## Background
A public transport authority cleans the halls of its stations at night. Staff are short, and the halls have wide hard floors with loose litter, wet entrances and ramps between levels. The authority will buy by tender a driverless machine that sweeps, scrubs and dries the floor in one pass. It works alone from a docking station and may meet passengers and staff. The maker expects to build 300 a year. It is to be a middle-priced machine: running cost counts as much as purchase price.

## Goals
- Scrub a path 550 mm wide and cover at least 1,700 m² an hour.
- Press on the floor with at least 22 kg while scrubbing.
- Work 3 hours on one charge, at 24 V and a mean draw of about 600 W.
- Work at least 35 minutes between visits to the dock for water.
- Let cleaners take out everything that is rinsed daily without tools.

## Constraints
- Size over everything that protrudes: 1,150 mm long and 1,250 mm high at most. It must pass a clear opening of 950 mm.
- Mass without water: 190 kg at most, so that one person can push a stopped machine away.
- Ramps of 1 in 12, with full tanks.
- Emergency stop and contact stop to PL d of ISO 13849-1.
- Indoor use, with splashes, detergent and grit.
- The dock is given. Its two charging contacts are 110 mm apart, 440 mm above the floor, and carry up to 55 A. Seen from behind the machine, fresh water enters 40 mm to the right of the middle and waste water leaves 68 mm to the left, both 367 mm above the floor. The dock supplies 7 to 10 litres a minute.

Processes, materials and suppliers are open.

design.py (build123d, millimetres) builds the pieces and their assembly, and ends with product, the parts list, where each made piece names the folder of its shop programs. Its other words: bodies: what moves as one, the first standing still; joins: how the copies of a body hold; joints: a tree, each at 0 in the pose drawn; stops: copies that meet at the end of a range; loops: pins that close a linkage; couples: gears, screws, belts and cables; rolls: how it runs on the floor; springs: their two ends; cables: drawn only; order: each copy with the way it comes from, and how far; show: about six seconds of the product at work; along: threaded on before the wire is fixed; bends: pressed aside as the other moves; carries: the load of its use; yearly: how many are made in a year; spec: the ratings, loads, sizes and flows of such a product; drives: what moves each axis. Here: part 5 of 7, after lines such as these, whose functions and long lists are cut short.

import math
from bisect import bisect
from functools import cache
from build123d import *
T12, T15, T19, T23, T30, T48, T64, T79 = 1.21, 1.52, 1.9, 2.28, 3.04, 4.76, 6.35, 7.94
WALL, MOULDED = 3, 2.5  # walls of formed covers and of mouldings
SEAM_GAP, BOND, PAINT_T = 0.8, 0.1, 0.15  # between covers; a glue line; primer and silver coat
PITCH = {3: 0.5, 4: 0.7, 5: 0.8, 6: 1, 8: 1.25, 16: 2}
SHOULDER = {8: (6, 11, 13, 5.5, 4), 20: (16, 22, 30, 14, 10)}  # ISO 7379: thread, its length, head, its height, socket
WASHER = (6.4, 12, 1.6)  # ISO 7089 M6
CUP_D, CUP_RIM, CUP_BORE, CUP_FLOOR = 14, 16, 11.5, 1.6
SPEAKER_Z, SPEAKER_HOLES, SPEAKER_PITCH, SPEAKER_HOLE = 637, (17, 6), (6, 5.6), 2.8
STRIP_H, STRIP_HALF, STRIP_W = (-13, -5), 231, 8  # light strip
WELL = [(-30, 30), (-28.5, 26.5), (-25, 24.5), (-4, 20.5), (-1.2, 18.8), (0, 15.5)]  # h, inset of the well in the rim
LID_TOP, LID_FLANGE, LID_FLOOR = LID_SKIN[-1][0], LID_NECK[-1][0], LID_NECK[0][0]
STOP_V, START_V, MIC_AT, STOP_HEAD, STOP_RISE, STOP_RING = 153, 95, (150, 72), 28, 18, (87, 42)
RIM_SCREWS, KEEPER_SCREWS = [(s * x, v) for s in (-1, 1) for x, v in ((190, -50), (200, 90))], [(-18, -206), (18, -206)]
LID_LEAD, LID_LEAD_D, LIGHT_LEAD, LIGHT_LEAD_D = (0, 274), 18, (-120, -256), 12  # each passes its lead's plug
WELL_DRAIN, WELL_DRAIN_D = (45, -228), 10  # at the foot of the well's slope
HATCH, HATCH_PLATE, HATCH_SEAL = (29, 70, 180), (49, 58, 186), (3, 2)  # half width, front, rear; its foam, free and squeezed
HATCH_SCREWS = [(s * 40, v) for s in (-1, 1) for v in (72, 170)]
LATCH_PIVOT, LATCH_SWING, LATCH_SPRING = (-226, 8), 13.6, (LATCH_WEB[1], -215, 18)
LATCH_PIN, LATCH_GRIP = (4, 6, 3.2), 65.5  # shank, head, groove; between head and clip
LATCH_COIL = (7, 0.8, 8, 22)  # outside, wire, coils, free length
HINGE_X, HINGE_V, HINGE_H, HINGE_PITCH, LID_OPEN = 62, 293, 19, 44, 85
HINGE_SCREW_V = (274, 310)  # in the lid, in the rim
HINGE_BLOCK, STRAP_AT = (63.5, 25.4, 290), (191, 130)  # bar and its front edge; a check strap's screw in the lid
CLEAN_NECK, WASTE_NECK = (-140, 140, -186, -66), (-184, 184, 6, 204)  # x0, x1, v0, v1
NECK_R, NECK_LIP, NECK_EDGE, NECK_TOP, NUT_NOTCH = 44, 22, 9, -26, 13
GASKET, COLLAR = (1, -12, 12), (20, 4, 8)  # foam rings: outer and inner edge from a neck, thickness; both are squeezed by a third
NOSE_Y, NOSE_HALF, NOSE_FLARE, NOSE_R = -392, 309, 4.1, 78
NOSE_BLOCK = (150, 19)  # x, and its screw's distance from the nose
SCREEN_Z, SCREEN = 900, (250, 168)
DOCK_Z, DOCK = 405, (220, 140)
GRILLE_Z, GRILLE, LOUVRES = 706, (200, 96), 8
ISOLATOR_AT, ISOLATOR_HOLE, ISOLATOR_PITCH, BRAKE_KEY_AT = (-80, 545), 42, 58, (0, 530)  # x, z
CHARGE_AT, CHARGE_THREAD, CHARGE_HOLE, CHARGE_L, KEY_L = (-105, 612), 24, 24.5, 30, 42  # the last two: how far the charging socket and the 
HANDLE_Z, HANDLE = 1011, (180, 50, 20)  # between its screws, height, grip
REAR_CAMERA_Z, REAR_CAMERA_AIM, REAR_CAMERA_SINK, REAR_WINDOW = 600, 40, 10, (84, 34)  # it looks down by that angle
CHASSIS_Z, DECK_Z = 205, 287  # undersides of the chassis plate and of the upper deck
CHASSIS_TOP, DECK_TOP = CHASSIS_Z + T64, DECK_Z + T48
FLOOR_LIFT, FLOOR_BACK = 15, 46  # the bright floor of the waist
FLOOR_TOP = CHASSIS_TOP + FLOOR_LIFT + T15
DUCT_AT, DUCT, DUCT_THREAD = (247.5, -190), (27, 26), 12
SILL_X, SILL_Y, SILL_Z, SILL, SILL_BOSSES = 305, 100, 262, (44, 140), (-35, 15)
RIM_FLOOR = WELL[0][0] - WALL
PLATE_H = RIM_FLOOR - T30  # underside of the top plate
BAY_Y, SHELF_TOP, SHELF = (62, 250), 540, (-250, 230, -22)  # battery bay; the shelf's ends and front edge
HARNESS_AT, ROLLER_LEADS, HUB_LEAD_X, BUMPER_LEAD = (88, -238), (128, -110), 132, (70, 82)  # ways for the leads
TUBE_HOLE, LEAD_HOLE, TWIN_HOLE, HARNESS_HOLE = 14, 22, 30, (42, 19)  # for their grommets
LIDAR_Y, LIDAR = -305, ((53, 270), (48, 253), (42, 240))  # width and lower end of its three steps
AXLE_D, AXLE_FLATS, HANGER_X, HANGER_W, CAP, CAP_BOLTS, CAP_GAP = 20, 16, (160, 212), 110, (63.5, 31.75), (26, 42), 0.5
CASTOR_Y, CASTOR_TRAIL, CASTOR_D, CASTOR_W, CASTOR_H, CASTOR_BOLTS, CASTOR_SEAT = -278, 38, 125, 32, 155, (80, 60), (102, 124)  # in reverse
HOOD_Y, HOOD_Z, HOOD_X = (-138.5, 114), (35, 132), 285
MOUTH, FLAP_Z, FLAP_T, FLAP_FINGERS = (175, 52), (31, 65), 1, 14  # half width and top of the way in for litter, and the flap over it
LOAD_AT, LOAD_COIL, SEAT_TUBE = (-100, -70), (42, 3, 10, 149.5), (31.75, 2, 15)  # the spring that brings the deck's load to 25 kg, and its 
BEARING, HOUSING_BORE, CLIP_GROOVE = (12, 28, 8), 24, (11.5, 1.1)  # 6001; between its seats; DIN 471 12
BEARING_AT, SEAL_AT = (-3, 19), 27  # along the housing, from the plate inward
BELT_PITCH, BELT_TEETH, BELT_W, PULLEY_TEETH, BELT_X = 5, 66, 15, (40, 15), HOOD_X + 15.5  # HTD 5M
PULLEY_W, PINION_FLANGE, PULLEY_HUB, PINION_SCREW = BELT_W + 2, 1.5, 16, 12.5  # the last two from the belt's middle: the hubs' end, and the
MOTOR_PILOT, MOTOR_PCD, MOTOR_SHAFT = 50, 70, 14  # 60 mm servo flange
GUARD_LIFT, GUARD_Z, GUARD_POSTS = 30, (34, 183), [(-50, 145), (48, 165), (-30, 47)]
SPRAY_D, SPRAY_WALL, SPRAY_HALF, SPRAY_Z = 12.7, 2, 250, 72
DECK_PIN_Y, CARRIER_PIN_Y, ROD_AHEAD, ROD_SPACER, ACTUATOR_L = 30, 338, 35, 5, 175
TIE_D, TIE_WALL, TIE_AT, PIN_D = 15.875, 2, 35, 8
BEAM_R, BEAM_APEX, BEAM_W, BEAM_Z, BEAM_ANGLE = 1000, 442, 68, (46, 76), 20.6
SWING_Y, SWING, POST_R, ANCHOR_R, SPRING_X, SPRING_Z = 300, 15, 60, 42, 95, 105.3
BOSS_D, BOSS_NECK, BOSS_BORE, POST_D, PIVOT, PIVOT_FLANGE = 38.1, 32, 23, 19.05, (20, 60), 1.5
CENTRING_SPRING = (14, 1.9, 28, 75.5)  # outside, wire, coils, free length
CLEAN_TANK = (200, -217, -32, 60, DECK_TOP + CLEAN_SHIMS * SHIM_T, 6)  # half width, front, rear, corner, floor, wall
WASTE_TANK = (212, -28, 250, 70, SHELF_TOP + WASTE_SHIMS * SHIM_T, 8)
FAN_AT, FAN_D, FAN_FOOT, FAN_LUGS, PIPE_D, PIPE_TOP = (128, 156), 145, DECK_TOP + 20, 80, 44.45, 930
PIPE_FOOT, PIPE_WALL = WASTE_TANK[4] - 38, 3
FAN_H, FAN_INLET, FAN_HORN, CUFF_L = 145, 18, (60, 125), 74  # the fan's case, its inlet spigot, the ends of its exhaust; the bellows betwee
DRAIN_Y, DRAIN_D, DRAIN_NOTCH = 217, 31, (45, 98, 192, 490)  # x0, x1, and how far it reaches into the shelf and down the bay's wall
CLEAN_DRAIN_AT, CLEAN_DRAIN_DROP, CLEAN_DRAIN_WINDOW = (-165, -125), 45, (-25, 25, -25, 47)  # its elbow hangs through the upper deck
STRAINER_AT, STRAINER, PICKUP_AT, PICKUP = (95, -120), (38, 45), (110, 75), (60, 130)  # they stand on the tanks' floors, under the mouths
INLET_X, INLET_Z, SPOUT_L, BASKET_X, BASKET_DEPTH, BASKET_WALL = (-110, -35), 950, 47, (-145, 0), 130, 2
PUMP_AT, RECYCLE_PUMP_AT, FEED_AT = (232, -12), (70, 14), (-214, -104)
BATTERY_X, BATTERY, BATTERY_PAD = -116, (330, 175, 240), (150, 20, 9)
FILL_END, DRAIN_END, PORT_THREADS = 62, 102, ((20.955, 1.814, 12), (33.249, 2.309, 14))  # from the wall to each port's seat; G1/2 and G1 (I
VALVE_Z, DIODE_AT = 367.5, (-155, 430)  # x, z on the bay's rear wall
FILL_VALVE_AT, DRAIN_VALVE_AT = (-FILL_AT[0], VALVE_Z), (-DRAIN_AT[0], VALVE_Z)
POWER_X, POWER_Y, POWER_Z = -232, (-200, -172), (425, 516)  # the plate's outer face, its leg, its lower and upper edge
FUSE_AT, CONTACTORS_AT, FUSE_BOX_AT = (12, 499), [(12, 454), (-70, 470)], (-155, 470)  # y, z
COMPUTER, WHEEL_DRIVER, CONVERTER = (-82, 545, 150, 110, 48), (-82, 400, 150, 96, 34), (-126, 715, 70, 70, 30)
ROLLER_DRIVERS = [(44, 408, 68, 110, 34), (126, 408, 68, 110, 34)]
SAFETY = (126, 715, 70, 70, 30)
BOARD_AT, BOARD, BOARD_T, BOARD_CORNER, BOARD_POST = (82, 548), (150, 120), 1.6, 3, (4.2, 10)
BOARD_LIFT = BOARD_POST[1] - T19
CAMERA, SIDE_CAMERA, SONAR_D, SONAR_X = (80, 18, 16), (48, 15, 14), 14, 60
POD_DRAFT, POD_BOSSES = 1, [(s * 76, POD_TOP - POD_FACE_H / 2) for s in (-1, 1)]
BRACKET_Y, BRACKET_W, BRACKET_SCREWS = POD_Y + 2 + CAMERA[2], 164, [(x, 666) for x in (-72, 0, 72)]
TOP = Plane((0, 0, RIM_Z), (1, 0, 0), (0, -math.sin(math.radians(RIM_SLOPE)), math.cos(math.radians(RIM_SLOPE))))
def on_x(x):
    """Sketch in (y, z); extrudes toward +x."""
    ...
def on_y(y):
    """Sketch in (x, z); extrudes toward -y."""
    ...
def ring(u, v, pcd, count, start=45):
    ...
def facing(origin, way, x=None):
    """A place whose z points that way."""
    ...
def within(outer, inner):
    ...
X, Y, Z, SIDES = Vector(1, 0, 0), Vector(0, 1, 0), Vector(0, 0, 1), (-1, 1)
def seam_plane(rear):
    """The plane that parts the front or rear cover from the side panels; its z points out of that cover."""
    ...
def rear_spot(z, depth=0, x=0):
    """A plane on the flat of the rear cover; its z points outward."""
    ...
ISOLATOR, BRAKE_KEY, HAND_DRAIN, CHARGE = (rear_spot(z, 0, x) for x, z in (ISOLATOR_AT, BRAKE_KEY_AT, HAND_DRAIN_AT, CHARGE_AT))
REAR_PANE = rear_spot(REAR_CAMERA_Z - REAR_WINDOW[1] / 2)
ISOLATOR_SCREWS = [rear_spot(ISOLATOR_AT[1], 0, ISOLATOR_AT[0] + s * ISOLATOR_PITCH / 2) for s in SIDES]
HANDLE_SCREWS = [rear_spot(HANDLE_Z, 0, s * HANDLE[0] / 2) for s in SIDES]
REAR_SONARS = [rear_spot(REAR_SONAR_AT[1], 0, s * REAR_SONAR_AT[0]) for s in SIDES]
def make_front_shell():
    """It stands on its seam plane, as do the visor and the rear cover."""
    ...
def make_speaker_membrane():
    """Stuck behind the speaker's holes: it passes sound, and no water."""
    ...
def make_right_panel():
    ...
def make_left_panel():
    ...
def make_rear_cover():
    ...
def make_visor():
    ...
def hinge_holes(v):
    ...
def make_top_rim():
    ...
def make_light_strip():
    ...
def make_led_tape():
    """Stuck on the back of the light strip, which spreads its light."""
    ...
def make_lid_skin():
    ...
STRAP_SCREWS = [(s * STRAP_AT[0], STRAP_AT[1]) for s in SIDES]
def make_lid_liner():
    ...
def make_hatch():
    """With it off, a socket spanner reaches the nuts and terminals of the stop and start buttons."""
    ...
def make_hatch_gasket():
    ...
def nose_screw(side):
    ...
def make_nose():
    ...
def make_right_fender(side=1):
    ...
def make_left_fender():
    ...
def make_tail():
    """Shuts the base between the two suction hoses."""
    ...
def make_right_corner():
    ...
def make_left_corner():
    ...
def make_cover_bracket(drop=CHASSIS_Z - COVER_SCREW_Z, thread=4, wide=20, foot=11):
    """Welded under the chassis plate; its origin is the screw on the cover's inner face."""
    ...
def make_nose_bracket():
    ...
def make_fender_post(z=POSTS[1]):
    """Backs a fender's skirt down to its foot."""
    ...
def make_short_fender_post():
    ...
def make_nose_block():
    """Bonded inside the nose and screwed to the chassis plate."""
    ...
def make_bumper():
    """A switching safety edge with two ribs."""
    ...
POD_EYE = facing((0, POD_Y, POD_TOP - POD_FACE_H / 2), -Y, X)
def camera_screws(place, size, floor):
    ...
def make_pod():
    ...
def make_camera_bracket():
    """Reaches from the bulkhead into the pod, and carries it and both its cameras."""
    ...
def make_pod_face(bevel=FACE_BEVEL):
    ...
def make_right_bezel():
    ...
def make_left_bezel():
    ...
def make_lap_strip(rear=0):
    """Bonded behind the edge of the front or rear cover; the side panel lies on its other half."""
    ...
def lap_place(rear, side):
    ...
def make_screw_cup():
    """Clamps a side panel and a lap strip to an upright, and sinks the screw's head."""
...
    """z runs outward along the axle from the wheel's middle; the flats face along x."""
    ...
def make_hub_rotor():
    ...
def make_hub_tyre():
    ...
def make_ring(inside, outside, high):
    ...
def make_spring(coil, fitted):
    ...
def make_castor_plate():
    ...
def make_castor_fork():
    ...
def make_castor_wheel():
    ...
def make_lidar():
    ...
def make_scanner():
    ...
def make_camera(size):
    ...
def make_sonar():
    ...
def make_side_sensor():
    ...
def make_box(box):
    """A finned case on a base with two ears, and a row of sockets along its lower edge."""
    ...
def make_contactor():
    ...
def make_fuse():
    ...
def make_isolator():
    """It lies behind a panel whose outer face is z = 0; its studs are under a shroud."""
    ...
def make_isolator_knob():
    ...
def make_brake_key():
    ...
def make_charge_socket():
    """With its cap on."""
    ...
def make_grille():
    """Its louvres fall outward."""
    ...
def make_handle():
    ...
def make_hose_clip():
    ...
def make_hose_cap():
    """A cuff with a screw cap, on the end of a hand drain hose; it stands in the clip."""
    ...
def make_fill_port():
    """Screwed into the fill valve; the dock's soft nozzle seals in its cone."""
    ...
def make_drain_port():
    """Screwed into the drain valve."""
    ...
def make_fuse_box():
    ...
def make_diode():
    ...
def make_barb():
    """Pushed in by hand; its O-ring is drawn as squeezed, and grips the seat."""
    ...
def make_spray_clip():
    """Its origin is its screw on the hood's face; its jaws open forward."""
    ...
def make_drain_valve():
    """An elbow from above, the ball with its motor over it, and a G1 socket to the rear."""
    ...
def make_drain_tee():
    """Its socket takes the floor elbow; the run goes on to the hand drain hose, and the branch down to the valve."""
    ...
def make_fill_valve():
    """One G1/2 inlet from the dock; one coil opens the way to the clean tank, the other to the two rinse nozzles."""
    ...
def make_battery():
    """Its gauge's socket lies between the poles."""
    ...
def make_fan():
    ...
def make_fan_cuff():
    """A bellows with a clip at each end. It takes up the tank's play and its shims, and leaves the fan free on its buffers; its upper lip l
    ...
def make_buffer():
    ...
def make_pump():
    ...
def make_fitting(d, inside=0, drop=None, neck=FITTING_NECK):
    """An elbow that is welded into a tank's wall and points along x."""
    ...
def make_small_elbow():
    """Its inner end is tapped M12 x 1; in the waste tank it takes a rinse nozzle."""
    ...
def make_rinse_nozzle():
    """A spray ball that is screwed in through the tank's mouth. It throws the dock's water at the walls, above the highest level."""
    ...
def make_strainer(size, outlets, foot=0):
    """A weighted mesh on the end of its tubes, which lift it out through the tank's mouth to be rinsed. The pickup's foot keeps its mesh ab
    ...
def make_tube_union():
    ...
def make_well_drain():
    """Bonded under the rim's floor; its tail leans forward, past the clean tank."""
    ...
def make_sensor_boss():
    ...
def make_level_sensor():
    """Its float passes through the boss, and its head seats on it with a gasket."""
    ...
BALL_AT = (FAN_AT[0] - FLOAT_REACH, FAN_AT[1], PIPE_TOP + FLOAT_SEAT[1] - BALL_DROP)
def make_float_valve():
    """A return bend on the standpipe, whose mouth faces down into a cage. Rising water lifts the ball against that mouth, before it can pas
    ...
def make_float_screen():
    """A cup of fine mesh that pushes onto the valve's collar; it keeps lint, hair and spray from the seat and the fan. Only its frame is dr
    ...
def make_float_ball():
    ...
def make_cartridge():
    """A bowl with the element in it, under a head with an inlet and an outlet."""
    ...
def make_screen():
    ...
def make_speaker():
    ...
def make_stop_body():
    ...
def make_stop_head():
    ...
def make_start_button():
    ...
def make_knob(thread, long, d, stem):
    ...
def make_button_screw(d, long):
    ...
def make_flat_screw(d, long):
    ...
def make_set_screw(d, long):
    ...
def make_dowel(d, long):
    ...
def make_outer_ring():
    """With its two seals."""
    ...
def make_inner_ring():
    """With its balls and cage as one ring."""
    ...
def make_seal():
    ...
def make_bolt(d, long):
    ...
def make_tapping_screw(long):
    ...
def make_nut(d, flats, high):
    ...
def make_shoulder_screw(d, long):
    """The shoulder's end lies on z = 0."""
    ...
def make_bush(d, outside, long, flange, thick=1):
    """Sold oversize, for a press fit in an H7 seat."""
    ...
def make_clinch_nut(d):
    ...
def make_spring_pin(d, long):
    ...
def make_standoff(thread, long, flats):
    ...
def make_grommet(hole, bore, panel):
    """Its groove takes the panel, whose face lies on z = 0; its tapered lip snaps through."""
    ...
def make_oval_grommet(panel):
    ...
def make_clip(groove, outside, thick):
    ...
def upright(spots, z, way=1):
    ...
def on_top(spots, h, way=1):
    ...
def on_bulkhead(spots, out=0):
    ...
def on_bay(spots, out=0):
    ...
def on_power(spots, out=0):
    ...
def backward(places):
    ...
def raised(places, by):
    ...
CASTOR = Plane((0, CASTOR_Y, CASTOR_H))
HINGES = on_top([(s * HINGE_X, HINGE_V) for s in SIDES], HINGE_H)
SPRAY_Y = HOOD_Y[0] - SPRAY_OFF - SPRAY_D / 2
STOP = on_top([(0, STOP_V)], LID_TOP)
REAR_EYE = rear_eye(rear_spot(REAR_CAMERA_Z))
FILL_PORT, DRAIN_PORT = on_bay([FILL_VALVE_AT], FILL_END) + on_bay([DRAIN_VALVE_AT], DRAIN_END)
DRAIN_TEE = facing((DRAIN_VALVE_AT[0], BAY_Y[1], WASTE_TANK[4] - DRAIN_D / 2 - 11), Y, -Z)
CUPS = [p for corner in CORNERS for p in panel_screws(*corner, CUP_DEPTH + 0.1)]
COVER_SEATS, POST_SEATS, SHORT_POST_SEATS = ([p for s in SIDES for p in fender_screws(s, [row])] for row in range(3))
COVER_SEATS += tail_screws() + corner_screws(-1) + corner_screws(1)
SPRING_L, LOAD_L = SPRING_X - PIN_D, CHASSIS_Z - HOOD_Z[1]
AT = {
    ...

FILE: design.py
    "Pod screw": [facing((x, BRACKET_Y + T23, z), Y, X) for x, z in POD_BOSSES],
    "Bracket screw": on_bulkhead(BRACKET_SCREWS, T23),
    "Sill": upright([(s * SILL_X, SILL_Y) for s in SIDES], SILL_Z),
    "Side sensor": upright([(s * SILL_X, SILL_Y - SILL[1] / 2) for s in SIDES], SILL_Z),
    "Sill screw": upright(SILL_SCREWS, DECK_TOP),
    "Deck grommet": upright(SILL_LEADS, DECK_TOP),
    "Feed grommet": upright([FEED_AT], DECK_TOP),
    "Chassis grommet": upright([FEED_AT, *HUB_LEADS], CHASSIS_Z, -1),
    "Motor lead grommet": upright([ROLLER_LEADS], CHASSIS_Z, -1),
    "Upper spill grommet": upright(SPILLS, DECK_TOP), "Lower spill grommet": upright(SPILLS, CHASSIS_Z, -1),
    "Floor grommet": upright([DUCT_AT], FLOOR_TOP - T15, -1),
    "Upper harness grommet": upright(HARNESS, DECK_TOP), "Lower harness grommet": upright(HARNESS, CHASSIS_Z, -1),
    "Upper duct grommet": upright([DUCT_AT], DECK_TOP), "Lower duct grommet": upright([DUCT_AT], CHASSIS_Z, -1),
    "Plate grommet": on_top([LIGHT_LEAD], RIM_FLOOR),
    "Lead grommet": [p for h in (RIM_FLOOR, 0, LID_FLANGE + WALL) for p in on_top([LID_LEAD], h)],
    "Rear sonar": raised(REAR_SONARS, 1.5),
    "Rear camera screw": camera_screws(REAR_EYE, CAMERA, T23),
    "Isolator screw": ISOLATOR_SCREWS,
    "Handle screw": backward(raised(HANDLE_SCREWS, -WALL - T30)),
    "Contact": contact_places(),
    "Contact screw": raised(contact_screws(), T48),
    "Contact lock nut": backward(contact_screws()),
    "Contact bar": backward(raised(contact_places(), -WALL)),
    "Contact nut": backward(raised(contact_screws(), -WALL - T23)),
    # covers
    "Front lap strip": [lap_place(0, s) for s in SIDES], "Rear lap strip": [lap_place(1, s) for s in SIDES],
    "Screw cup": CUPS,

    "Panel screw": raised(CUPS, CUP_FLOOR),
    "Cover screw": COVER_SEATS + POST_SEATS + SHORT_POST_SEATS,
    "Nose screw": [nose_screw(s).offset(PAINT_T) for s in SIDES],
    "Nose block": upright([(s * NOSE_BLOCK[0], NOSE_Y + WALL) for s in SIDES], CHASSIS_Z),
    "Block screw": upright(nose_block_screws(), CHASSIS_TOP),
    "Rim screw": on_top(RIM_SCREWS, WELL[0][0]) + on_top(KEEPER_SCREWS, WELL[0][0] + T19),
    # lid
    "Hinge foot": HINGES, "Hinge leaf": HINGES,
    "Hinge block": on_top([(s * HINGE_X, HINGE_BLOCK[2] + HINGE_BLOCK[1] / 2) for s in SIDES], RIM_FLOOR),
    "Foot screw": on_top(hinge_holes(HINGE_SCREW_V[1]), 4),
    "Leaf screw": on_top(hinge_holes(HINGE_SCREW_V[0]), LID_FLANGE - 4, -1),
    "Hinge bracket": on_top([(s * HINGE_X, 0) for s in SIDES], 0),
    "Strap plate": on_top(STRAP_SCREWS, LID_FLOOR + WALL),
    "Strap screw": on_top(STRAP_SCREWS, LID_FLOOR, -1),
    "Hatch screw": on_top(HATCH_SCREWS, LID_FLOOR - HATCH_SEAL[1] - T15, -1),
    "Panel nut": on_top([(0, STOP_V), (0, START_V)], LID_TOP - WALL - T30, -1),
    "Microphone": on_top([(s * MIC_AT[0], MIC_AT[1]) for s in SIDES], LID_TOP - 5.5),
}


def placed(part, name):
    return [place * part for place in AT[name]]


if __name__ == "__main__":
    assembly = Compound(children=[
        make_chassis_plate(),  # Chassis plate-1
        make_right_support(),  # Right support-1
        make_left_support(),  # Left support-1
        *placed(make_support_wall(), "Support wall"),  # Support wall
        make_upper_deck(),  # Upper deck-1
        *placed(make_upright(0), "Front upright"),  # Front upright
        *placed(make_upright(1), "Rear upright"),  # Rear upright
        *placed(make_pad(), "Pad"),  # Pad
        on_y(BAY_Y[0]) * make_bay_wall(0),  # Front bay wall-1
        on_y(BAY_Y[1] + T23) * make_bay_wall(1),  # Rear bay wall-1
        *placed(make_clinch_nut(4), "Bay nut"),  # Bay nut
        on_x(POWER_X) * make_power_plate(),  # Power plate-1
        make_shelf(),  # Shelf-1
        make_bulkhead(),  # Bulkhead-1
        make_drip_roof(),  # Drip roof-1
        *placed(make_clinch_nut(4), "Bulkhead nut"),  # Bulkhead nut
        *placed(make_hanger(), "Hanger"),  # Hanger
        *placed(make_gusset(), "Gusset"),  # Gusset
        CASTOR * make_castor_seat(),  # Castor seat-1
        make_scanner_shelf(-1),  # Left scanner shelf-1
        make_scanner_shelf(1),  # Right scanner shelf-1
        *placed(make_bumper_post(), "Bumper post"),  # Bumper post
        make_bumper_plate(),  # Bumper plate-1
        make_bumper_rail(),  # Bumper rail-1
        facing((*LOAD_AT, CHASSIS_Z), -Z) * make_spring_seat(),  # Chassis seat-1
        *placed(make_pivot_plate(), "Pivot plate"),  # Pivot plate
        *placed(make_clevis_lug(), "Clevis lug"),  # Clevis lug
        *placed(make_tall_clevis_lug(), "Tall clevis lug"),  # Tall clevis lug
        *placed(make_tank_stop(), "Tank stop"),  # Tank stop
        *placed(make_cover_bracket(), "Cover bracket"),  # Cover bracket
        *placed(make_fender_post(), "Fender post"),  # Fender post
        *placed(make_short_fender_post(), "Short fender post"),  # Short fender post
        *placed(make_nose_bracket(), "Nose bracket"),  # Nose bracket
        TOP.offset(PLATE_H) * make_top_plate(),  # Top plate-1
        *placed(make_clinch_nut(5), "Top plate nut"),  # Top plate nut
        *placed(make_button_screw(5, 12), "Top plate screw"),  # Top plate screw
        make_waist_floor(),  # Waist floor-1
        *placed(make_standoff(4, FLOOR_LIFT, 7), "Floor standoff"),  # Floor standoff
        *placed(make_button_screw(4, 8), "Floor screw"),  # Floor screw
        Pos(*DUCT_AT, DECK_Z) * make_duct(),  # Duct-1
        *placed(make_button_screw(4, 12), "Duct screw"),  # Duct screw
        Pos(BATTERY_X, BATTERY_Y, DECK_TOP) * make_battery(),  # Battery-1
        *placed(make_battery_stop(), "Battery stop"),  # Battery stop
        *placed(make_button_screw(5, 8), "Battery screw"),  # Battery screw
        *placed(make_battery_pad(), "Battery pad"),  # Battery pad

        *placed(make_hub_stator(), "Hub stator"),  # Hub stator
        *placed(make_hub_rotor(), "Hub rotor"),  # Hub rotor
        *placed(make_hub_tyre(), "Hub tyre"),  # Hub tyre
        *placed(make_ring(AXLE_D, 42, 12), "Hub bearing"),  # Hub bearing
        *placed(make_ring(AXLE_D, 100, 12), "Hub brake"),  # Hub brake
        *placed(make_axle_cap(), "Axle cap"),  # Axle cap
        *placed(make_bolt(8, 45), "Axle bolt"),  # Axle bolt
        *placed(make_nut(8, 14, 6.5), "Axle nut"),  # Axle nut
        CASTOR * make_castor_plate(),  # Castor plate-1
        CASTOR * make_castor_fork(),  # Castor fork-1
        facing((0, CASTOR_Y + CASTOR_TRAIL, CASTOR_D / 2), X) * make_castor_wheel(),  # Castor wheel-1
        *placed(make_bolt(8, 16), "Castor bolt"),  # Castor bolt
        *placed(make_nut(8, 14, 6.5), "Castor nut"),  # Castor nut

        *placed(make_link(), "Link"),  # Link
        *placed(make_bush(PIN_D, 10, 7.5, 15), "Link bush"),  # Link bush
        *placed(make_turnbuckle(), "Turnbuckle"),  # Turnbuckle
        *placed(make_link_pin(), "Link pin"),  # Link pin
        *placed(make_clip(7, 14, 0.9), "Link clip"),  # Link clip
        *placed(make_clip(7, 14, 0.9), "Eye clip"),  # Eye clip
        *placed(make_tie_tube(), "Tie tube"),  # Tie tube
        *placed(make_lift_lug(), "Lift lug"),  # Lift lug
        *placed(make_actuator(), "Actuator"),  # Actuator
        *placed(make_actuator_rod(), "Actuator rod"),  # Actuator rod
        *placed(make_actuator_pin(), "Actuator pin"),  # Actuator pin
        *placed(make_clip(7, 14, 0.9), "E-clip"),  # E-clip
        *placed(make_ring(6.2, 14, ROD_SPACER), "Rod spacer"),  # Rod spacer
        *placed(make_shoulder_screw(PIN_D, 20), "Rod screw"),  # Rod screw

        make_hood(),  # Hood-1
        on_y(HOOD_Y[0]) * make_flap(),  # Flap-1
        on_y(HOOD_Y[0] - FLAP_T) * make_flap_strip(),  # Flap strip-1
        *placed(make_button_screw(4, 6), "Flap screw"),  # Flap screw
        on_x(HOOD_X) * make_drive_plate(),  # Drive plate-1
        Pos(*LOAD_AT, HOOD_Z[1]) * make_spring_seat(),  # Hood seat-1
        Pos(*LOAD_AT, HOOD_Z[1]) * make_spring(LOAD_COIL, LOAD_L),  # Load spring-1
        on_x(-HOOD_X) * make_door_bar(),  # Door bar-1
        on_x(-HOOD_X - T30) * make_door(),  # Door-1
        *placed(make_knob(6, 10, 25, 6), "Door knob"),  # Door knob
        *placed(make_dowel(5, 10), "Door dowel"),  # Door dowel
        *placed(make_bearing_housing(), "Bearing housing"),  # Bearing housing
        *placed(make_button_screw(5, 8), "Housing screw"),  # Housing screw
        *placed(make_outer_ring(), "Outer ring"),  # Outer ring
        *placed(make_inner_ring(), "Inner ring"),  # Inner ring
        *placed(make_ring(BEARING[0] + 0.1, 16, BEARING_AT[1] - BEARING_AT[0] - BEARING[2]), "Bearing spacer"),  # Bearing spacer
        *placed(make_seal(), "Shaft seal"),  # Shaft seal
        *placed(make_clip(CLIP_GROOVE[0], 16, 1), "Circlip"),  # Circlip
        *placed(make_drive_shaft(), "Drive shaft"),  # Drive shaft
        *placed(make_idler_shaft(), "Idler shaft"),  # Idler shaft
        *placed(make_roller(), "Roller"),  # Roller
        *placed(make_pulley(PULLEY_TEETH[0], BEARING[0], True), "Pulley"),  # Pulley
        *placed(make_spring_pin(4, 24), "Pulley pin"),  # Pulley pin
        *placed(make_pulley(PULLEY_TEETH[1], MOTOR_SHAFT), "Pinion"),  # Pinion
        *placed(make_set_screw(4, 6), "Pinion screw"),  # Pinion screw
        *placed(make_belt(), "Belt"),  # Belt
        *placed(make_roller_motor(), "Roller motor"),  # Roller motor
        *placed(make_roller_rotor(), "Roller rotor"),  # Roller rotor
        *placed(make_button_screw(5, 12), "Motor screw"),  # Motor screw
        on_x(HOOD_X + T30 + GUARD_LIFT + T12) * make_belt_guard(),  # Belt guard-1
        *placed(make_standoff(4, GUARD_LIFT, 7), "Guard standoff"),  # Guard standoff
        *placed(make_nut(4, 7, 3.2), "Guard nut"),  # Guard nut
        *placed(make_button_screw(4, 8), "Guard screw"),  # Guard screw
        make_tray_rail(),  # Tray rail-1
        make_tray(),  # Tray-1
        Pos(0, SPRAY_Y, SPRAY_Z) * make_spray_bar(),  # Spray bar-1
        *placed(make_barb(), "Barb"),  # Barb
        *placed(make_spray_clip(), "Spray clip"),  # Spray clip
        *placed(make_button_screw(4, 6), "Spray clip screw"),  # Spray clip screw
        *placed(make_brush_arm(), "Brush arm"),  # Brush arm
        *placed(make_gearmotor(), "Gearmotor"),  # Gearmotor
        *placed(make_gearmotor_shaft(), "Gearmotor shaft"),  # Gearmotor shaft
        *placed(make_button_screw(3, 10), "Gearmotor screw"),  # Gearmotor screw
        *placed(make_brush_hub(), "Brush hub"),  # Brush hub
        *placed(make_set_screw(4, 6), "Hub screw"),  # Hub screw
        *placed(make_side_brush(), "Side brush"),  # Side brush
        *placed(make_button_screw(5, 12), "Brush screw"),  # Brush screw

        make_carrier(),  # Carrier-1
        Pos(0, SWING_Y, BOSS_Z) * make_swing_boss(),  # Swing boss-1
        *placed(make_bush(PIVOT[0], BOSS_BORE, 16.5, 30, PIVOT_FLANGE), "Swing bush"),  # Swing bush
        Pos(0, SWING_Y, ARM_TOP) * make_shoulder_screw(*PIVOT),  # Swing screw-1
        facing((0, SWING_Y, BEAM_Z[1]), -Z) * make_nut(16, 24, 14.8),  # Swing nut-1
        make_swing_arm(),  # Swing arm-1
        Pos(0, SWING_Y + POST_R, BEAM_Z[1]) * make_stop_post(),  # Stop post-1
        Pos(0, SWING_Y + ANCHOR_R, ARM_TOP) * make_shoulder_screw(PIN_D, 30),  # Spring anchor-1
        *placed(make_nut(6, 10, 3), "Arm nut"),  # Arm nut
        *placed(make_shoulder_screw(PIN_D, 30), "Spring post"),  # Spring post
        *placed(make_nut(6, 10, 3), "Post nut"),  # Post nut
        *placed(make_spring(CENTRING_SPRING, SPRING_L), "Centring spring"),  # Centring spring
        BEAM_AT * make_beam(),  # Beam-1
        *placed(make_knob(6, 16, 32, 8), "Beam knob"),  # Beam knob
        BEAM_AT * make_blade(0),  # Front blade-1
        BEAM_AT * make_middle_blade(),  # Middle blade-1
        BEAM_AT * make_blade(1),  # Rear blade-1
        BEAM_AT * make_band(0),  # Front band-1
        BEAM_AT * make_band(1),  # Rear band-1
        *placed(make_button_screw(4, 12), "Band screw"),  # Band screw
        *placed(make_end_seal(), "End seal"),  # End seal
        *placed(make_spigot(), "Spigot"),  # Spigot
        *placed(make_guide_roller(), "Guide roller"),  # Guide roller
        *placed(make_floor_wheel(), "Floor wheel"),  # Floor wheel
        *placed(make_ring(*WASHER), "Wheel washer"),  # Wheel washer
        *placed(make_shoulder_screw(PIN_D, 16), "Roller screw"),  # Roller screw

        make_clean_tank(),  # Clean tank-1
        make_waste_tank(),  # Waste tank-1
        *placed(make_tank_stay(), "Tank stay"),  # Tank stay
        *placed(make_waste_tank_stay(), "Waste tank stay"),  # Waste tank stay
        *placed(make_clean_tank_shim(), "Clean tank shim"),  # Clean tank shim
        *placed(make_waste_tank_shim(), "Waste tank shim"),  # Waste tank shim
        TOP.offset(PLATE_H) * make_gasket(CLEAN_NECK, COLLAR),  # Clean tank collar-1
        TOP.offset(PLATE_H) * make_gasket(WASTE_NECK, COLLAR),  # Waste tank collar-1
        Pos(*STRAINER_AT, sum(CLEAN_TANK[4:])) * make_strainer(STRAINER, (-9, 9)),  # Strainer-1
        Pos(*PICKUP_AT, sum(WASTE_TANK[4:])) * make_strainer(PICKUP, (0,), 50),  # Pickup-1
        *placed(make_tube_union(), "Tube union"),  # Tube union
        *placed(make_small_elbow(), "Small elbow"),  # Small elbow
        *placed(make_rinse_nozzle(), "Rinse nozzle"),  # Rinse nozzle
        *placed(make_fitting(25, SPOUT_L), "Large elbow"),  # Large elbow
        CLEAN_DRAIN * make_fitting(25, 0, CLEAN_DRAIN_DROP, CLEAN_TANK[5]),  # Drain elbow-1
        DRAIN * make_fitting(DRAIN_D),  # Floor elbow-1
        DRAIN_TEE * make_drain_tee(),  # Drain tee-1
        *placed(make_sensor_boss(), "Sensor boss"),  # Sensor boss
        *placed(make_level_sensor(), "Level sensor"),  # Level sensor
        Pos(*FAN_AT, PIPE_FOOT) * make_standpipe(),  # Standpipe-1
        Pos(*FAN_AT, PIPE_TOP) * make_float_valve(),  # Float valve-1
        Pos(*FAN_AT, PIPE_TOP) * make_float_screen(),  # Float screen-1
        Pos(*BALL_AT) * make_float_ball(),  # Float ball-1
        TOP.offset(NECK_TOP) * make_basket(),  # Basket-1
        on_top([(0, RACK_V)], NECK_TOP)[0] * make_filter_rack(),  # Filter rack-1
        *placed(make_cartridge(), "Cartridge"),  # Cartridge
        Pos(*FAN_AT, FAN_FOOT) * make_fan(),  # Fan-1
        *placed(make_buffer(), "Buffer"),  # Buffer
        *placed(make_button_screw(5, 10), "Fan screw"),  # Fan screw
        Pos(*FAN_AT, FAN_FOOT + FAN_H) * make_fan_cuff(),  # Fan cuff-1
        *placed(make_silencer_pad(), "Silencer pad"),  # Silencer pad
        *placed(make_pump(), "Pump"),  # Pump
        *placed(make_button_screw(5, 10), "Pump screw"),  # Pump screw
        on_bay([FILL_VALVE_AT])[0] * make_fill_valve(),  # Fill valve-1
        on_bay([DRAIN_VALVE_AT])[0] * make_drain_valve(),  # Drain valve-1
        on_bay([DIODE_AT])[0] * make_diode(),  # Charge diode-1
        on_power([FUSE_AT])[0] * make_fuse(),  # Fuse-1
        *placed(make_contactor(), "Contactor"),  # Contactor
        on_power([FUSE_BOX_AT])[0] * make_fuse_box(),  # Fuse box-1
        *placed(make_button_screw(4, 8), "Unit screw"),  # Unit screw

        on_bulkhead([COMPUTER[:2]])[0] * make_box(COMPUTER),  # Computer-1
        on_bulkhead([WHEEL_DRIVER[:2]])[0] * make_box(WHEEL_DRIVER),  # Wheel driver-1
        on_bulkhead([CONVERTER[:2]])[0] * make_box(CONVERTER),  # Converter-1
        on_bulkhead([SAFETY[:2]])[0] * make_box(SAFETY),  # Safety controller-1
        *placed(make_box(ROLLER_DRIVERS[0]), "Roller driver"),  # Roller driver
        *placed(make_button_screw(4, 6), "Box screw"),  # Box screw
        on_bulkhead([(0, SPEAKER_Z)])[0] * make_speaker(),  # Speaker-1
        *placed(make_button_screw(4, 8), "Speaker screw"),  # Speaker screw
        on_bulkhead([BOARD_AT], BOARD_LIFT)[0] * make_control_board(),  # Control board-1
        *placed(make_ring(3, *BOARD_POST), "Board standoff"),  # Board standoff
        *placed(make_button_screw(3, 6), "Board screw"),  # Board screw
        Pos(0, LIDAR_Y, DECK_Z) * make_lidar(),  # Lidar-1
        *placed(make_button_screw(3, 10), "Lidar screw"),  # Lidar screw
        *placed(make_scanner(), "Scanner"),  # Scanner
        *placed(make_button_screw(3, 8), "Scanner screw"),  # Scanner screw
        make_camera_bracket(),  # Camera bracket-1
        *placed(make_button_screw(4, 6), "Bracket screw"),  # Bracket screw
        make_pod(),  # Pod-1
        POD_EYE.offset(-2) * make_pod_face(),  # Pod face-1
        *placed(make_tapping_screw(13), "Pod screw"),  # Pod screw
        *placed(make_camera(CAMERA), "Camera"),  # Camera
        *placed(make_camera(SIDE_CAMERA), "Side camera"),  # Side camera
        *placed(make_button_screw(3, 8), "Camera screw"),  # Camera screw
        *placed(make_sonar(), "Sonar"),  # Sonar
        *placed(make_sill(), "Sill"),  # Sill
        *placed(make_side_sensor(), "Side sensor"),  # Side sensor
        *placed(make_tapping_screw(13), "Sill screw"),  # Sill screw
        *placed(make_grommet(TUBE_HOLE, 4, T48), "Deck grommet"),  # Deck grommet
        *placed(make_grommet(LEAD_HOLE, 17, T48), "Feed grommet"),  # Feed grommet
        *placed(make_grommet(LEAD_HOLE, 17, T64), "Chassis grommet"),  # Chassis grommet
        *placed(make_grommet(TWIN_HOLE, 25, T64), "Motor lead grommet"),  # Motor lead grommet
        *placed(make_grommet(TWIN_HOLE, 25, T48), "Upper spill grommet"),  # Upper spill grommet
        *placed(make_grommet(TWIN_HOLE, 25, T64), "Lower spill grommet"),  # Lower spill grommet
        *placed(make_grommet(TUBE_HOLE, 9, T15), "Floor grommet"),  # Floor grommet
        *placed(make_oval_grommet(T48), "Upper harness grommet"),  # Upper harness grommet
        *placed(make_oval_grommet(T64), "Lower harness grommet"),  # Lower harness grommet
        *placed(make_grommet(TUBE_HOLE, 9, T48), "Upper duct grommet"),  # Upper duct grommet
        *placed(make_grommet(TUBE_HOLE, 9, T64), "Lower duct grommet"),  # Lower duct grommet
        *placed(make_grommet(LIGHT_LEAD_D, 4, T30), "Plate grommet"),  # Plate grommet
        *placed(make_grommet(LID_LEAD_D, 12, T30), "Lead grommet"),  # Lead grommet
        rear_spot(SCREEN_Z) * make_screen(),  # Screen-1
        rear_spot(DOCK_Z) * make_dock_panel(),  # Dock panel-1
        *placed(make_contact(), "Contact"),  # Contact
        *placed(make_flat_screw(6, 20), "Contact screw"),  # Contact screw
        *placed(make_nut(6, 10, 3), "Contact lock nut"),  # Contact lock nut
        *placed(make_contact_bar(), "Contact bar"),  # Contact bar
        *placed(make_nut(6, 10, 5.2), "Contact nut"),  # Contact nut
        FILL_PORT * make_fill_port(),  # Fill port-1
        DRAIN_PORT * make_drain_port(),  # Drain port-1
        *placed(make_port_gasket(), "Port gasket"),  # Port gasket
        CHARGE * make_charge_socket(),  # Charge socket-1
        backward([CHARGE.offset(-WALL)])[0] * make_nut(CHARGE_THREAD, 28, 4),  # Socket nut-1
        rear_spot(GRILLE_Z) * make_grille(),  # Grille-1
        ISOLATOR * make_isolator(),  # Isolator-1
        ISOLATOR * make_isolator_knob(),  # Isolator knob-1
        *placed(make_button_screw(4, 10), "Isolator screw"),  # Isolator screw
        BRAKE_KEY * make_brake_key(),  # Brake key-1
        backward([BRAKE_KEY.offset(-WALL)])[0] * make_nut(16, 19, 3),  # Key nut-1
        rear_spot(HANDLE_Z) * make_handle(),  # Handle-1
        rear_spot(HANDLE_Z, WALL) * make_handle_plate(),  # Handle plate-1
        *placed(make_button_screw(6, 16), "Handle screw"),  # Handle screw
        *placed(make_hose_clip(), "Hose clip"),  # Hose clip
        *placed(make_button_screw(4, 8), "Hose clip screw"),  # Hose clip screw

        *placed(make_hose_cap(), "Hose cap"),  # Hose cap
        REAR_PANE * make_rear_pane(),  # Rear pane-1
        rear_spot(REAR_CAMERA_Z) * make_rear_camera_bracket(),  # Rear camera bracket-1
        REAR_EYE * make_camera(CAMERA),  # Rear camera-1
        *placed(make_button_screw(3, 8), "Rear camera screw"),  # Rear camera screw
        *placed(make_sonar(), "Rear sonar"),  # Rear sonar

        seam_plane(0) * make_front_shell(),  # Front shell-1
        make_speaker_membrane(),  # Speaker membrane-1
        seam_plane(0) * make_visor(),  # Visor-1
        make_right_panel(),  # Right panel-1
        make_left_panel(),  # Left panel-1
        seam_plane(1) * make_rear_cover(),  # Rear cover-1
        make_right_bezel(),  # Right bezel-1
        make_left_bezel(),  # Left bezel-1
        *placed(make_lap_strip(0), "Front lap strip"),  # Front lap strip
        *placed(make_lap_strip(1), "Rear lap strip"),  # Rear lap strip
        *placed(make_screw_cup(), "Screw cup"),  # Screw cup
        *placed(make_button_screw(5, 8), "Panel screw"),  # Panel screw
        make_nose(),  # Nose-1
        make_bumper(),  # Bumper-1
        *placed(make_nose_block(), "Nose block"),  # Nose block
        *placed(make_tapping_screw(19), "Block screw"),  # Block screw
        *placed(make_button_screw(5, 8), "Nose screw"),  # Nose screw
        make_right_fender(),  # Right fender-1
        make_left_fender(),  # Left fender-1
        make_tail(),  # Tail-1
        make_right_corner(),  # Right corner-1
        make_left_corner(),  # Left corner-1
        *placed(make_flat_screw(4, 8), "Cover screw"),  # Cover screw
        TOP * make_top_rim(),  # Top rim-1
        on_top([WELL_DRAIN], RIM_FLOOR)[0] * make_well_drain(),  # Well drain-1
        TOP.offset(STRIP_H[0]) * make_light_strip(),  # Light strip-1
        TOP.offset(STRIP_H[0] + 1.5) * make_led_tape(),  # LED tape-1
        TOP * make_keeper(),  # Keeper-1
        *placed(make_button_screw(5, 10), "Rim screw"),  # Rim screw

        TOP * make_lid_skin(),  # Lid skin-1
        TOP * make_lid_liner(),  # Lid liner-1
        TOP.offset(LID_FLOOR) * make_hatch_gasket(),  # Hatch gasket-1
        TOP.offset(LID_FLOOR - HATCH_SEAL[1]) * make_hatch(),  # Hatch-1
        *placed(make_button_screw(4, 12), "Hatch screw"),  # Hatch screw
        TOP.offset(LID_FLOOR) * make_gasket(CLEAN_NECK, GASKET),  # Clean tank gasket-1
        TOP.offset(LID_FLOOR) * make_gasket(WASTE_NECK, GASKET),  # Waste tank gasket-1
        *placed(make_hinge_foot(), "Hinge foot"),  # Hinge foot
        *placed(make_hinge_leaf(), "Hinge leaf"),  # Hinge leaf
        *placed(make_hinge_block(), "Hinge block"),  # Hinge block
        *placed(make_button_screw(5, 45), "Foot screw"),  # Foot screw
        *placed(make_button_screw(5, 16), "Leaf screw"),  # Leaf screw
        *placed(make_hinge_bracket(), "Hinge bracket"),  # Hinge bracket
        *placed(make_strap_plate(), "Strap plate"),  # Strap plate
        *placed(make_button_screw(5, 10), "Strap screw"),  # Strap screw
        TOP.offset(LID_TOP - WALL - T30) * make_button_plate(),  # Button plate-1
        TOP * make_latch_housing(),  # Latch housing-1
        TOP * make_latch(),  # Latch-1
        within(TOP, facing((LATCH_GRIP / 2, *LATCH_PIVOT), X)) * make_latch_pin(),  # Latch pin-1
        within(TOP, facing((-LATCH_GRIP / 2 - 0.65, *LATCH_PIVOT), X, -Z)) * make_clip(LATCH_PIN[2], 7, 0.6),  # Latch clip-1
        within(TOP, facing((0, LATCH_SPRING[0], LATCH_SPRING[2]), Y)) * make_spring(LATCH_COIL, LATCH_SPRING[1] - LATCH_SPRING[0]),  # Latch spring-1
        STOP[0] * make_stop_body(),  # Stop button-1
        STOP[0] * make_stop_head(),  # Stop head-1
        STOP[0] * make_ring(*STOP_RING[::-1], 0.8),  # Stop ring-1
        on_top([(0, START_V)], LID_TOP)[0] * make_start_button(),  # Start button-1
        *placed(make_nut(16, 19, 3), "Panel nut"),  # Panel nut
        *placed(make_ring(2, 9.7, 4.5), "Microphone"),  # Microphone
    ])


# ---------------------------------------------------------------- the product
def each(*names):
    return [f"{name}-{k + 1}" for name in names for k in range(len(AT.get(name, [0])))]


def share(k, of, *names):
    """The k-th of so many equal shares of each name's copies."""
    return [copy for name in names for i, copy in enumerate(each(name)) if i * of // len(each(name)) == k]


def xyz(v):
    return [round(c, 3) for c in Vector(v)]


def made(material, finish, *names, **words):
    return {name: {"folder": name.lower().replace(" ", "_"), "material": material, "finish": finish, **words} for name in names}


def standard(what, *names, finish="stainless steel", **words):
    return {name: {"bought": what, "finish": finish, **words} for name in names}


def bought(what, material, finish, grams, *threads, **words):
    return {"bought": what, "material": material, "finish": finish, "grams": grams, **({"threads": list(threads)} if threads else {}), **words}


def thread(d, start, end, male=False, pitch=None):
    return {"male": male, "d": d, "pitch": pitch or PITCH[d], "from": xyz(start), "to": xyz(end)}


def tapped(d, spots, z0, z1):
    return [thread(d, (*p, z0), (*p, z1)) for p in spots]


def shoulder_screw(d, long, grams):
    size, reach = SHOULDER[d][:2]
    return bought(f"shoulder screw {d} x {long}, M{size}, ISO 7379, 12.9, zinc-nickel plated", "alloy steel 12.9", "zinc steel", grams, thread(size, (0, 0, 0), (0, 0, -reach), True))


def port_thread(k, end=0):
    """A valve's socket at that end, or the port that screws into it."""
    d, pitch, reach = PORT_THREADS[k]
    return thread(d, (0, 0, end), (0, 0, end - reach), not end, pitch)


def standoff(d, long, flats, grams):
    return bought(f"brass hexagon pillar M{d}, {long} high, {flats} across flats, with a stud", "brass", "brass", grams, thread(d, (0, 0, 0), (0, 0, -2 * d), True), thread(d, (0, 0, long), (0, 0, long - 2 * d)))


def star_knob(d, long, size, finish, grams):
    return bought(f"star knob {size}, M{d}x{long} stainless stud", "PA6-GF30", finish, grams, thread(d, (0, 0, 0), (0, 0, -long), True))


def joined(how, many, few):
    """Each of the many to the one of the few that takes its share."""
    return [[copy, few[k * len(few) // len(many)], how] for k, copy in enumerate(many)]


def hinge(name, on, at, axis, span=None, **words):
    return {"name": name, "type": "hinge", "on": on, "moves": name, "at": xyz(at), "axis": xyz(axis), **({"range": list(span)} if span else {}), **words}


def put(copies, way=None, travel=0, **words):
    return {"put": copies, **({"from": xyz(way), "travel": travel} if way else {}), **words}


def along(copies, *moves):
    return {"put": copies, "path": [xyz(move) for move in moves]}


def axial(name, travel, copies=None, way=1):
    """Steps that bring copies in along their own z, one step for each direction."""
    ways = {}
    for copy, place in zip(each(name), AT[name]):
        if copies is None or copy in copies:
            ways.setdefault(tuple(round(c, 5) + 0 for c in place.z_dir * way), []).append(copy)
    return [{"put": names, "from": list(direction), "travel": travel} for direction, names in ways.items()]


def group(name, *parts):
    return {"group": name, "steps": list(parts)}


SILVER, DARK, BLACK, ORANGE, FRAME = "#c4c6cf paint", "#333335 plastic", "#141415 plastic", "#c9772b plastic", "#18181a paint"
HUB_MOTOR = "brushless hub motor 24 V 250 W, 200 x 62, with encoder and spring brake"
CASTOR_UNIT = "swivel castor, top plate 100 x 85, 125 x 32 polyurethane, 150 kg"
ACTUATOR = "electric linear actuator 24 V, 750 N, 10 mm/s, stroke 60, self-locking, with end switches and Hall counter"
ROLLER_MOTOR = "brushless motor 24 V 400 W, 3000 rpm, 1.27 N m, 60 flange, IP65"
GEARMOTOR = "sealed planetary gear motor, 36 across, 24 V 24 W, 51 to 1, 110 rpm, 1.5 N m"
LID_HINGE = "torque hinge 60 wide, 5 N m, with stop, for M5"
STOP_UNIT = "emergency stop button 16 mm, 28 mm head, twist release, 2 NC"
FLOAT_UNIT = "ball float shut-off with return bend, cage and push-on 40 mesh lint screen, 46 mm ball, socket with wing clip for 44 mm pipe"
ISOLATOR_UNIT = "panel battery isolator switch 48 V, 150 A, IP66, with detent and terminal shroud"
PANEL_THREAD = thread(16, (0, 0, 0), (0, 0, -12), True, 1)

pieces = {
    **made("mild steel S235", FRAME, "Chassis plate", "Right support", "Left support", "Support wall", "Upper deck", "Front upright", "Rear upright", "Pad", "Front bay wall", "Rear bay wall", "Shelf", "Bulkhead",
           "Power plate", "Hanger", "Gusset", "Castor seat", "Left scanner shelf", "Right scanner shelf", "Bumper post", "Bumper plate", "Bumper rail", "Chassis seat", "Pivot plate", "Clevis lug",
           "Tall clevis lug", "Tank stop", "Cover bracket", "Fender post", "Short fender post", "Nose bracket", "Drip roof", "Top plate", "Battery stop", "Camera bracket", "Link", "Tie tube", "Swing arm", "Stop post"),
    **made("stainless steel 304", FRAME, "Hood", "Hood seat", "Drive plate", "Door bar", "Door", "Tray rail", "Belt guard", "Brush arm", "Lift lug", "Carrier", "Swing boss"),
    **made("stainless steel 304", "stainless steel", "Front band", "Rear band", "Filter rack", "Keeper", "Flap strip", "Hatch", "Spray bar"),
    **made("stainless steel 303", "stainless steel", "Drive shaft", "Idler shaft", "Brush hub", "Link pin"),
    **made("stainless steel 304", "stainless steel", "Load spring", "Centring spring", "Latch spring"),
    **made("aluminium 5052-H32", "aluminium", "Waist floor", "Hinge bracket", "Strap plate", "Button plate", "Handle plate", "Rear camera bracket"),
    **made("aluminium 6061-T6", "aluminium", "Axle cap", "Bearing housing", "Screw cup", "Hinge block"),
    **made("aluminium 6063-T6", FRAME, "Duct", "Beam"),
    **made("aluminium 6061-T4", FRAME, "Spigot"),
    **made("copper", "nickel", "Contact", "Contact bar"),
    **made("acetal (POM)", BLACK, "Guide roller", "Floor wheel"),
    **made("rubber NBR", "black rubber", "Flap"),
    **made("rubber NBR", "#4a90d9 rubber", "Front blade", "Middle blade", "Rear blade", "End seal"),
    # The waste tank's gasket is soft closed-cell EPDM (ASTM D1056 2A0, 14 kPa as squeezed); the clean tank's is open-celled (5 kPa), and vents it. They put 55 N on the latch's hook
    **made("foam", "black foam", "Clean tank gasket", "Waste tank gasket", "Clean tank collar", "Waste tank collar", "Port gasket", "Hatch gasket", "Silencer pad", "Battery pad"),
    **made("HDPE", "#dfe3e6 plastic", "Clean tank", "Waste tank", "Standpipe", "Tank stay", "Waste tank stay"),
    **made("PP", "#dfe3e6 plastic", "Clean tank shim", "Waste tank shim"),
    **made("ABS", SILVER, "Front shell", "Right panel", "Left panel", "Rear cover", "Nose", "Right fender", "Left fender", "Tail", "Right corner", "Left corner", "Pod"),
    **made("ABS", DARK, "Top rim", "Lid skin", "Lid liner", "Latch housing", "Dock panel"),
    **made("ABS", BLACK, "Right bezel", "Left bezel", "Sill", "Nose block", "Front lap strip", "Rear lap strip"),
    **made("PC", "#2c2c2e plastic", "Visor"),
    **made("acrylic", "#2a22e6 plastic", "Light strip"),
    **made("acrylic", "#232324 plastic", "Pod face"),
    **made("acrylic", "clear", "Rear pane"),
    **made("PC", ORANGE, "Latch"),
    **made("PP", "#e0b81e plastic", "Basket"),
    **made("PP", ORANGE, "Tray"),
    **made("FR4", "green", "Control board"),

    # Screws without a second nut are set with thread-locker
    **standard("ISO7380 M3x6", "Board screw"),
    **standard("ISO7380 M3x8", "Scanner screw", "Camera screw", "Rear camera screw"),
    **standard("ISO7380 M3x10", "Gearmotor screw", "Lidar screw"),
    **standard("ISO7380 M4x6", "Box screw", "Bracket screw", "Flap screw", "Spray clip screw"),
    **standard("ISO7380 M4x8", "Floor screw", "Guard screw", "Unit screw", "Speaker screw", "Hose clip screw"),
    **standard("ISO7380 M4x10", "Isolator screw"),
    **standard("ISO7380 M4x12", "Duct screw", "Band screw", "Hatch screw"),
    **standard("ISO7380 M5x8", "Housing screw", "Battery screw", "Panel screw", "Nose screw"),
    **standard("ISO7380 M5x10", "Fan screw", "Pump screw", "Rim screw", "Strap screw"),
    **standard("ISO7380 M5x12", "Top plate screw", "Motor screw", "Brush screw"),
    **standard("ISO7380 M5x16", "Leaf screw"),
    **standard("ISO7380 M5x45", "Foot screw"),
    **standard("ISO7380 M6x16", "Handle screw"),
    **standard("ISO10642 M4x8", "Cover screw"),
    **standard("ISO10642 M6x20", "Contact screw", finish="brass"),
    **standard("ISO4026 M4x6", "Pinion screw", "Hub screw"),
    **standard("TAPPING 4.2x13", "Pod screw", "Sill screw"),
    **standard("TAPPING 4.2x19", "Block screw"),
    **standard("ISO4017 M8x16", "Castor bolt"),
    **standard("ISO4017 M8x45", "Axle bolt"),
    **standard("ISO4032 M4", "Guard nut"),
    **standard("ISO4032 M6", "Contact nut", finish="brass"),
    **standard("ISO4032 M16", "Swing nut"),
    **standard("ISO4035 M6", "Post nut", "Arm nut"),
    **standard("ISO7089 M6", "Wheel washer"),
    **standard("ISO4035 M6", "Contact lock nut", finish="brass"),
    **standard("CLINCH M4", "Bulkhead nut", "Bay nut", finish="zinc steel"),
    **standard("CLINCH M5", "Top plate nut", finish="zinc steel"),
    **standard("STANDOFF M3x10", "Board standoff", finish="zinc steel"),
    **standard("ISO2338 5x10", "Door dowel"),
    **standard("DIN6799 7", "E-clip", "Link clip", "Eye clip"),
    **standard("DIN6799 3.2", "Latch clip"),
    **dict.fromkeys(("Axle nut", "Castor nut"), bought("hexagon weld nut DIN 929 M8", "mild steel S235", FRAME, 5.5, thread(8, (0, 0, 0), (0, 0, 6.5)))),
    **{name: bought("sealed stainless ball bearing S6001-2RS C3, 12 x 28 x 8", "stainless steel 420", "stainless steel", grams) for name, grams in (("Outer ring", 12), ("Inner ring", 10))},
    "Pulley pin": bought("slotted spring pin ISO 8752 4 x 24, heavy duty", "spring steel", "blackened steel", 1.5),
    "Circlip": bought("shaft circlip DIN 471 12 x 1, groove 11.5 x 1.1", "spring steel", "blackened steel", 0.5, flexible=True),
    "Shaft seal": bought("rotary shaft seal 16 x 28 x 6, type A, nbr", "rubber NBR", "black rubber", 4),
    "Link bush": bought("flanged plain bush 8 x 10 x 7.5, flange 15, plastic", "filled pa6 with solid lubricant", "dark grey plastic", 0.45),
    "Swing bush": bought("flanged plain bush 20 x 23 x 16.5, flange 30, plastic", "filled pa6 with solid lubricant", "dark grey plastic", 3),
    "Roller screw": shoulder_screw(PIN_D, 16, 13.5), "Rod screw": shoulder_screw(PIN_D, 20, 15),
    "Spring post": shoulder_screw(PIN_D, 30, 19), "Spring anchor": shoulder_screw(PIN_D, 30, 19), "Swing screw": shoulder_screw(*PIVOT, 250),
    "Floor standoff": standoff(4, FLOOR_LIFT, 7, 5.4), "Guard standoff": standoff(4, GUARD_LIFT, 7, 11),
    "Actuator pin": bought("grooved headed pin 8 x 60 for an E-clip, stainless", "stainless steel 303", "stainless steel", 26),
    "Latch pin": bought("grooved headed pin 4 x 68 for an E-clip, stainless", "stainless steel 303", "stainless steel", 7),
    "Turnbuckle": bought("turnbuckle link with two PTFE-lined 8 mm rod ends and lock nuts, 122 to 138 between centres", "stainless steel 304 and PTFE", "stainless steel", 90),
    "Bearing spacer": bought("spacer sleeve 12.1 x 16 x 14, stainless", "stainless steel 303", "stainless steel", 9.5),
    "Plate grommet": bought("slit push-in rubber grommet for a 12 mm hole, 12 x 4, 3 mm panel", "rubber", "black rubber", 1, flexible=True),
    "Lead grommet": bought("slit push-in rubber grommet for an 18 mm hole, 18 x 12, 3 mm panel", "rubber", "black rubber", 1.5, flexible=True),
    "Deck grommet": bought("slit push-in rubber grommet for a 14 mm hole, 14 x 4, 5 mm panel", "rubber", "black rubber", 1.6, flexible=True),
    "Feed grommet": bought("push-in rubber grommet for a 22 mm hole, 22 x 17, 5 mm panel", "rubber", "black rubber", 2, flexible=True),
    "Chassis grommet": bought("push-in rubber grommet for a 22 mm hole, 22 x 17, 6.4 mm panel", "rubber", "black rubber", 2.2, flexible=True),
    "Motor lead grommet": bought("push-in rubber grommet for a 30 mm hole, 30 x 25, 6.4 mm panel", "rubber", "black rubber", 3, flexible=True),
    "Floor grommet": bought("push-in rubber grommet for a 14 mm hole, 14 x 9, 1.5 mm panel", "rubber", "black rubber", 1, flexible=True),
    **{f"{name} spill grommet": bought(f"push-in rubber grommet for a 30 mm hole, 30 x 25, {panel} mm panel", "rubber", "black rubber", 3, flexible=True) for name, panel in (("Upper", 5), ("Lower", 6.4))},
    **{f"{name} duct grommet": bought(f"push-in rubber grommet for a 14 mm hole, 14 x 9, {panel} mm panel", "rubber", "black rubber", 1.3, flexible=True) for name, panel in (("Upper", 5), ("Lower", 6.4))},
    **{f"{name} harness grommet": bought(f"oval push-in rubber grommet for a 42 x 19 hole, {panel} mm panel", "rubber", "black rubber", 2.5, flexible=True) for name, panel in (("Upper", 5), ("Lower", 6.4))},
    "Rod spacer": bought("spacer sleeve 6.2 x 14 x 5, stainless", "stainless steel 304", "stainless steel", 5),
    "Barb": bought("push-in hose barb with O-ring for a 10 mm bore, for 8 mm tube", "stainless steel 304", "stainless steel", 8),
    "Spray clip": bought("spring pipe clip for 12.7 mm tube, with a tab for M4", "PA6", BLACK, 2),
    "Door knob": star_knob(6, 10, 25, ORANGE, 13), "Beam knob": star_knob(6, 16, 32, BLACK, 18),
    **dict.fromkeys(("Panel nut", "Key nut"), bought("panel nut M16 x 1, 19 across flats", "brass", "nickel", 3, thread(16, (0, 0, 0), (0, 0, 3), pitch=1))),
    "Handle": bought("bow handle, 180 between its M6 inserts", "PA6-GF30", BLACK, 105, *tapped(6, [(s * HANDLE[0] / 2, 0) for s in SIDES], 0, 14)),

    "Hub stator": bought(HUB_MOTOR, "steel and copper", "steel", 2700),
    "Hub rotor": bought(HUB_MOTOR, "aluminium and magnets", FRAME, 2000),
    "Hub tyre": bought(HUB_MOTOR, "polyurethane", "#1c1c1c rubber", 620),
    "Hub bearing": bought(HUB_MOTOR, "steel", "steel", 70),
    "Hub brake": bought(HUB_MOTOR, "steel and copper", "zinc steel", 620),
    "Castor plate": bought(CASTOR_UNIT, "zinc steel", "blackened steel", 304),
    "Castor fork": bought(CASTOR_UNIT, "zinc steel", "blackened steel", 430),
    "Castor wheel": bought(CASTOR_UNIT, "polyurethane on nylon", "#1c1c1c rubber", 358),
    "Actuator": bought(ACTUATOR, "aluminium and steel", "grey paint", 820),
    "Actuator rod": bought(ACTUATOR, "stainless steel", "stainless steel", 130),
    "Roller motor": bought(ROLLER_MOTOR, "aluminium, steel and copper", FRAME, 1150, *tapped(5, ring(0, 0, MOTOR_PCD, 4), 0, -12)),
    "Roller rotor": bought(ROLLER_MOTOR, "steel and magnets", "steel", 480),
    "Pulley": bought("timing pulley HTD 5M, 40 teeth, 15 mm belt, without flanges, bore 12, cross hole 4", "aluminium", "aluminium", 134),
    "Pinion": bought("timing pulley HTD 5M, 15 teeth, 15 mm belt, bore 14", "steel", "blackened steel", 58, thread(4, (MOTOR_SHAFT / 2, 0, PINION_SCREW), (MOTOR_SHAFT / 2 + 6, 0, PINION_SCREW))),
    "Belt": bought("timing belt round-tooth 5 mm, 15 wide, endless, 330 long, 66 teeth", "rubber", "black rubber", 18, flexible=True),
    "Roller": bought("scrubber roller brush 100 x 550, nylon on a PP core, 19 hexagon drive", "PP and nylon", BLACK, 1450),
    "Gearmotor": bought(GEARMOTOR, "steel and zinc", FRAME, 397, *tapped(3, ring(0, 0, 28, 4), 0, -7)),
    "Gearmotor shaft": bought(GEARMOTOR, "steel C45", "steel", 11),
    "Side brush": bought("side brush 355, 12 nylon tufts, hexagon drive", "nylon bristles on a PP hub", BLACK, 75, flexible=True),
    "Bumper": bought("switching safety edge 27 x 10, EPDM, self-adhesive, 8.2 kohm end resistor", "rubber EPDM", "#161616 rubber", 190),

    "Battery": bought("lithium iron phosphate battery 24 V 100 Ah, 330 x 175 x 240, with protection board, thermistors and a coulomb-counting gauge on CAN", "steel case", "#2f4f7a paint", 24000),
    "Fuse": bought("fuse holder with 100 A bolt-down fuse, 32 V", "PA6", BLACK, 90),
    "Isolator": bought(ISOLATOR_UNIT, "PA6 and copper", BLACK, 190, *tapped(4, [(s * ISOLATOR_PITCH / 2, 0) for s in SIDES], -WALL, -WALL - 8)),
    "Isolator knob": bought(ISOLATOR_UNIT, "PA6", "#c0392b plastic", 15),
    "Brake key": bought("panel key switch 16 mm, 1 NO and 2 positive-opening NC, key trapped when on, 24 V 3 A, IP65, with a 3 A fuse in its lead", "zinc", "nickel", 38, PANEL_THREAD),
    "Fuse box": bought("fuse box 32 V 100 A, nine blade fuses on two buses, with negative bus", "PA6 and copper", BLACK, 190),
    "Charge diode": bought("ideal diode module 60 V, 80 A, with two inputs", "aluminium", "aluminium", 170),
    "Charge socket": bought("panel charging socket M24 x 1, 2 poles, 24 V 20 A, IP67, with cap", "PA6 and brass", BLACK, 30, thread(CHARGE_THREAD, (0, 0, 0), (0, 0, -14), True, 1)),
    "Socket nut": bought("panel nut M24 x 1, 28 across flats", "brass", "nickel", 7, thread(CHARGE_THREAD, (0, 0, 0), (0, 0, 4), pitch=1)),
    "Contactor": bought("sealed contactor 24 V coil, 150 A, with precharge, coil suppressor and mirror contact", "PA6 and copper", BLACK, 400),
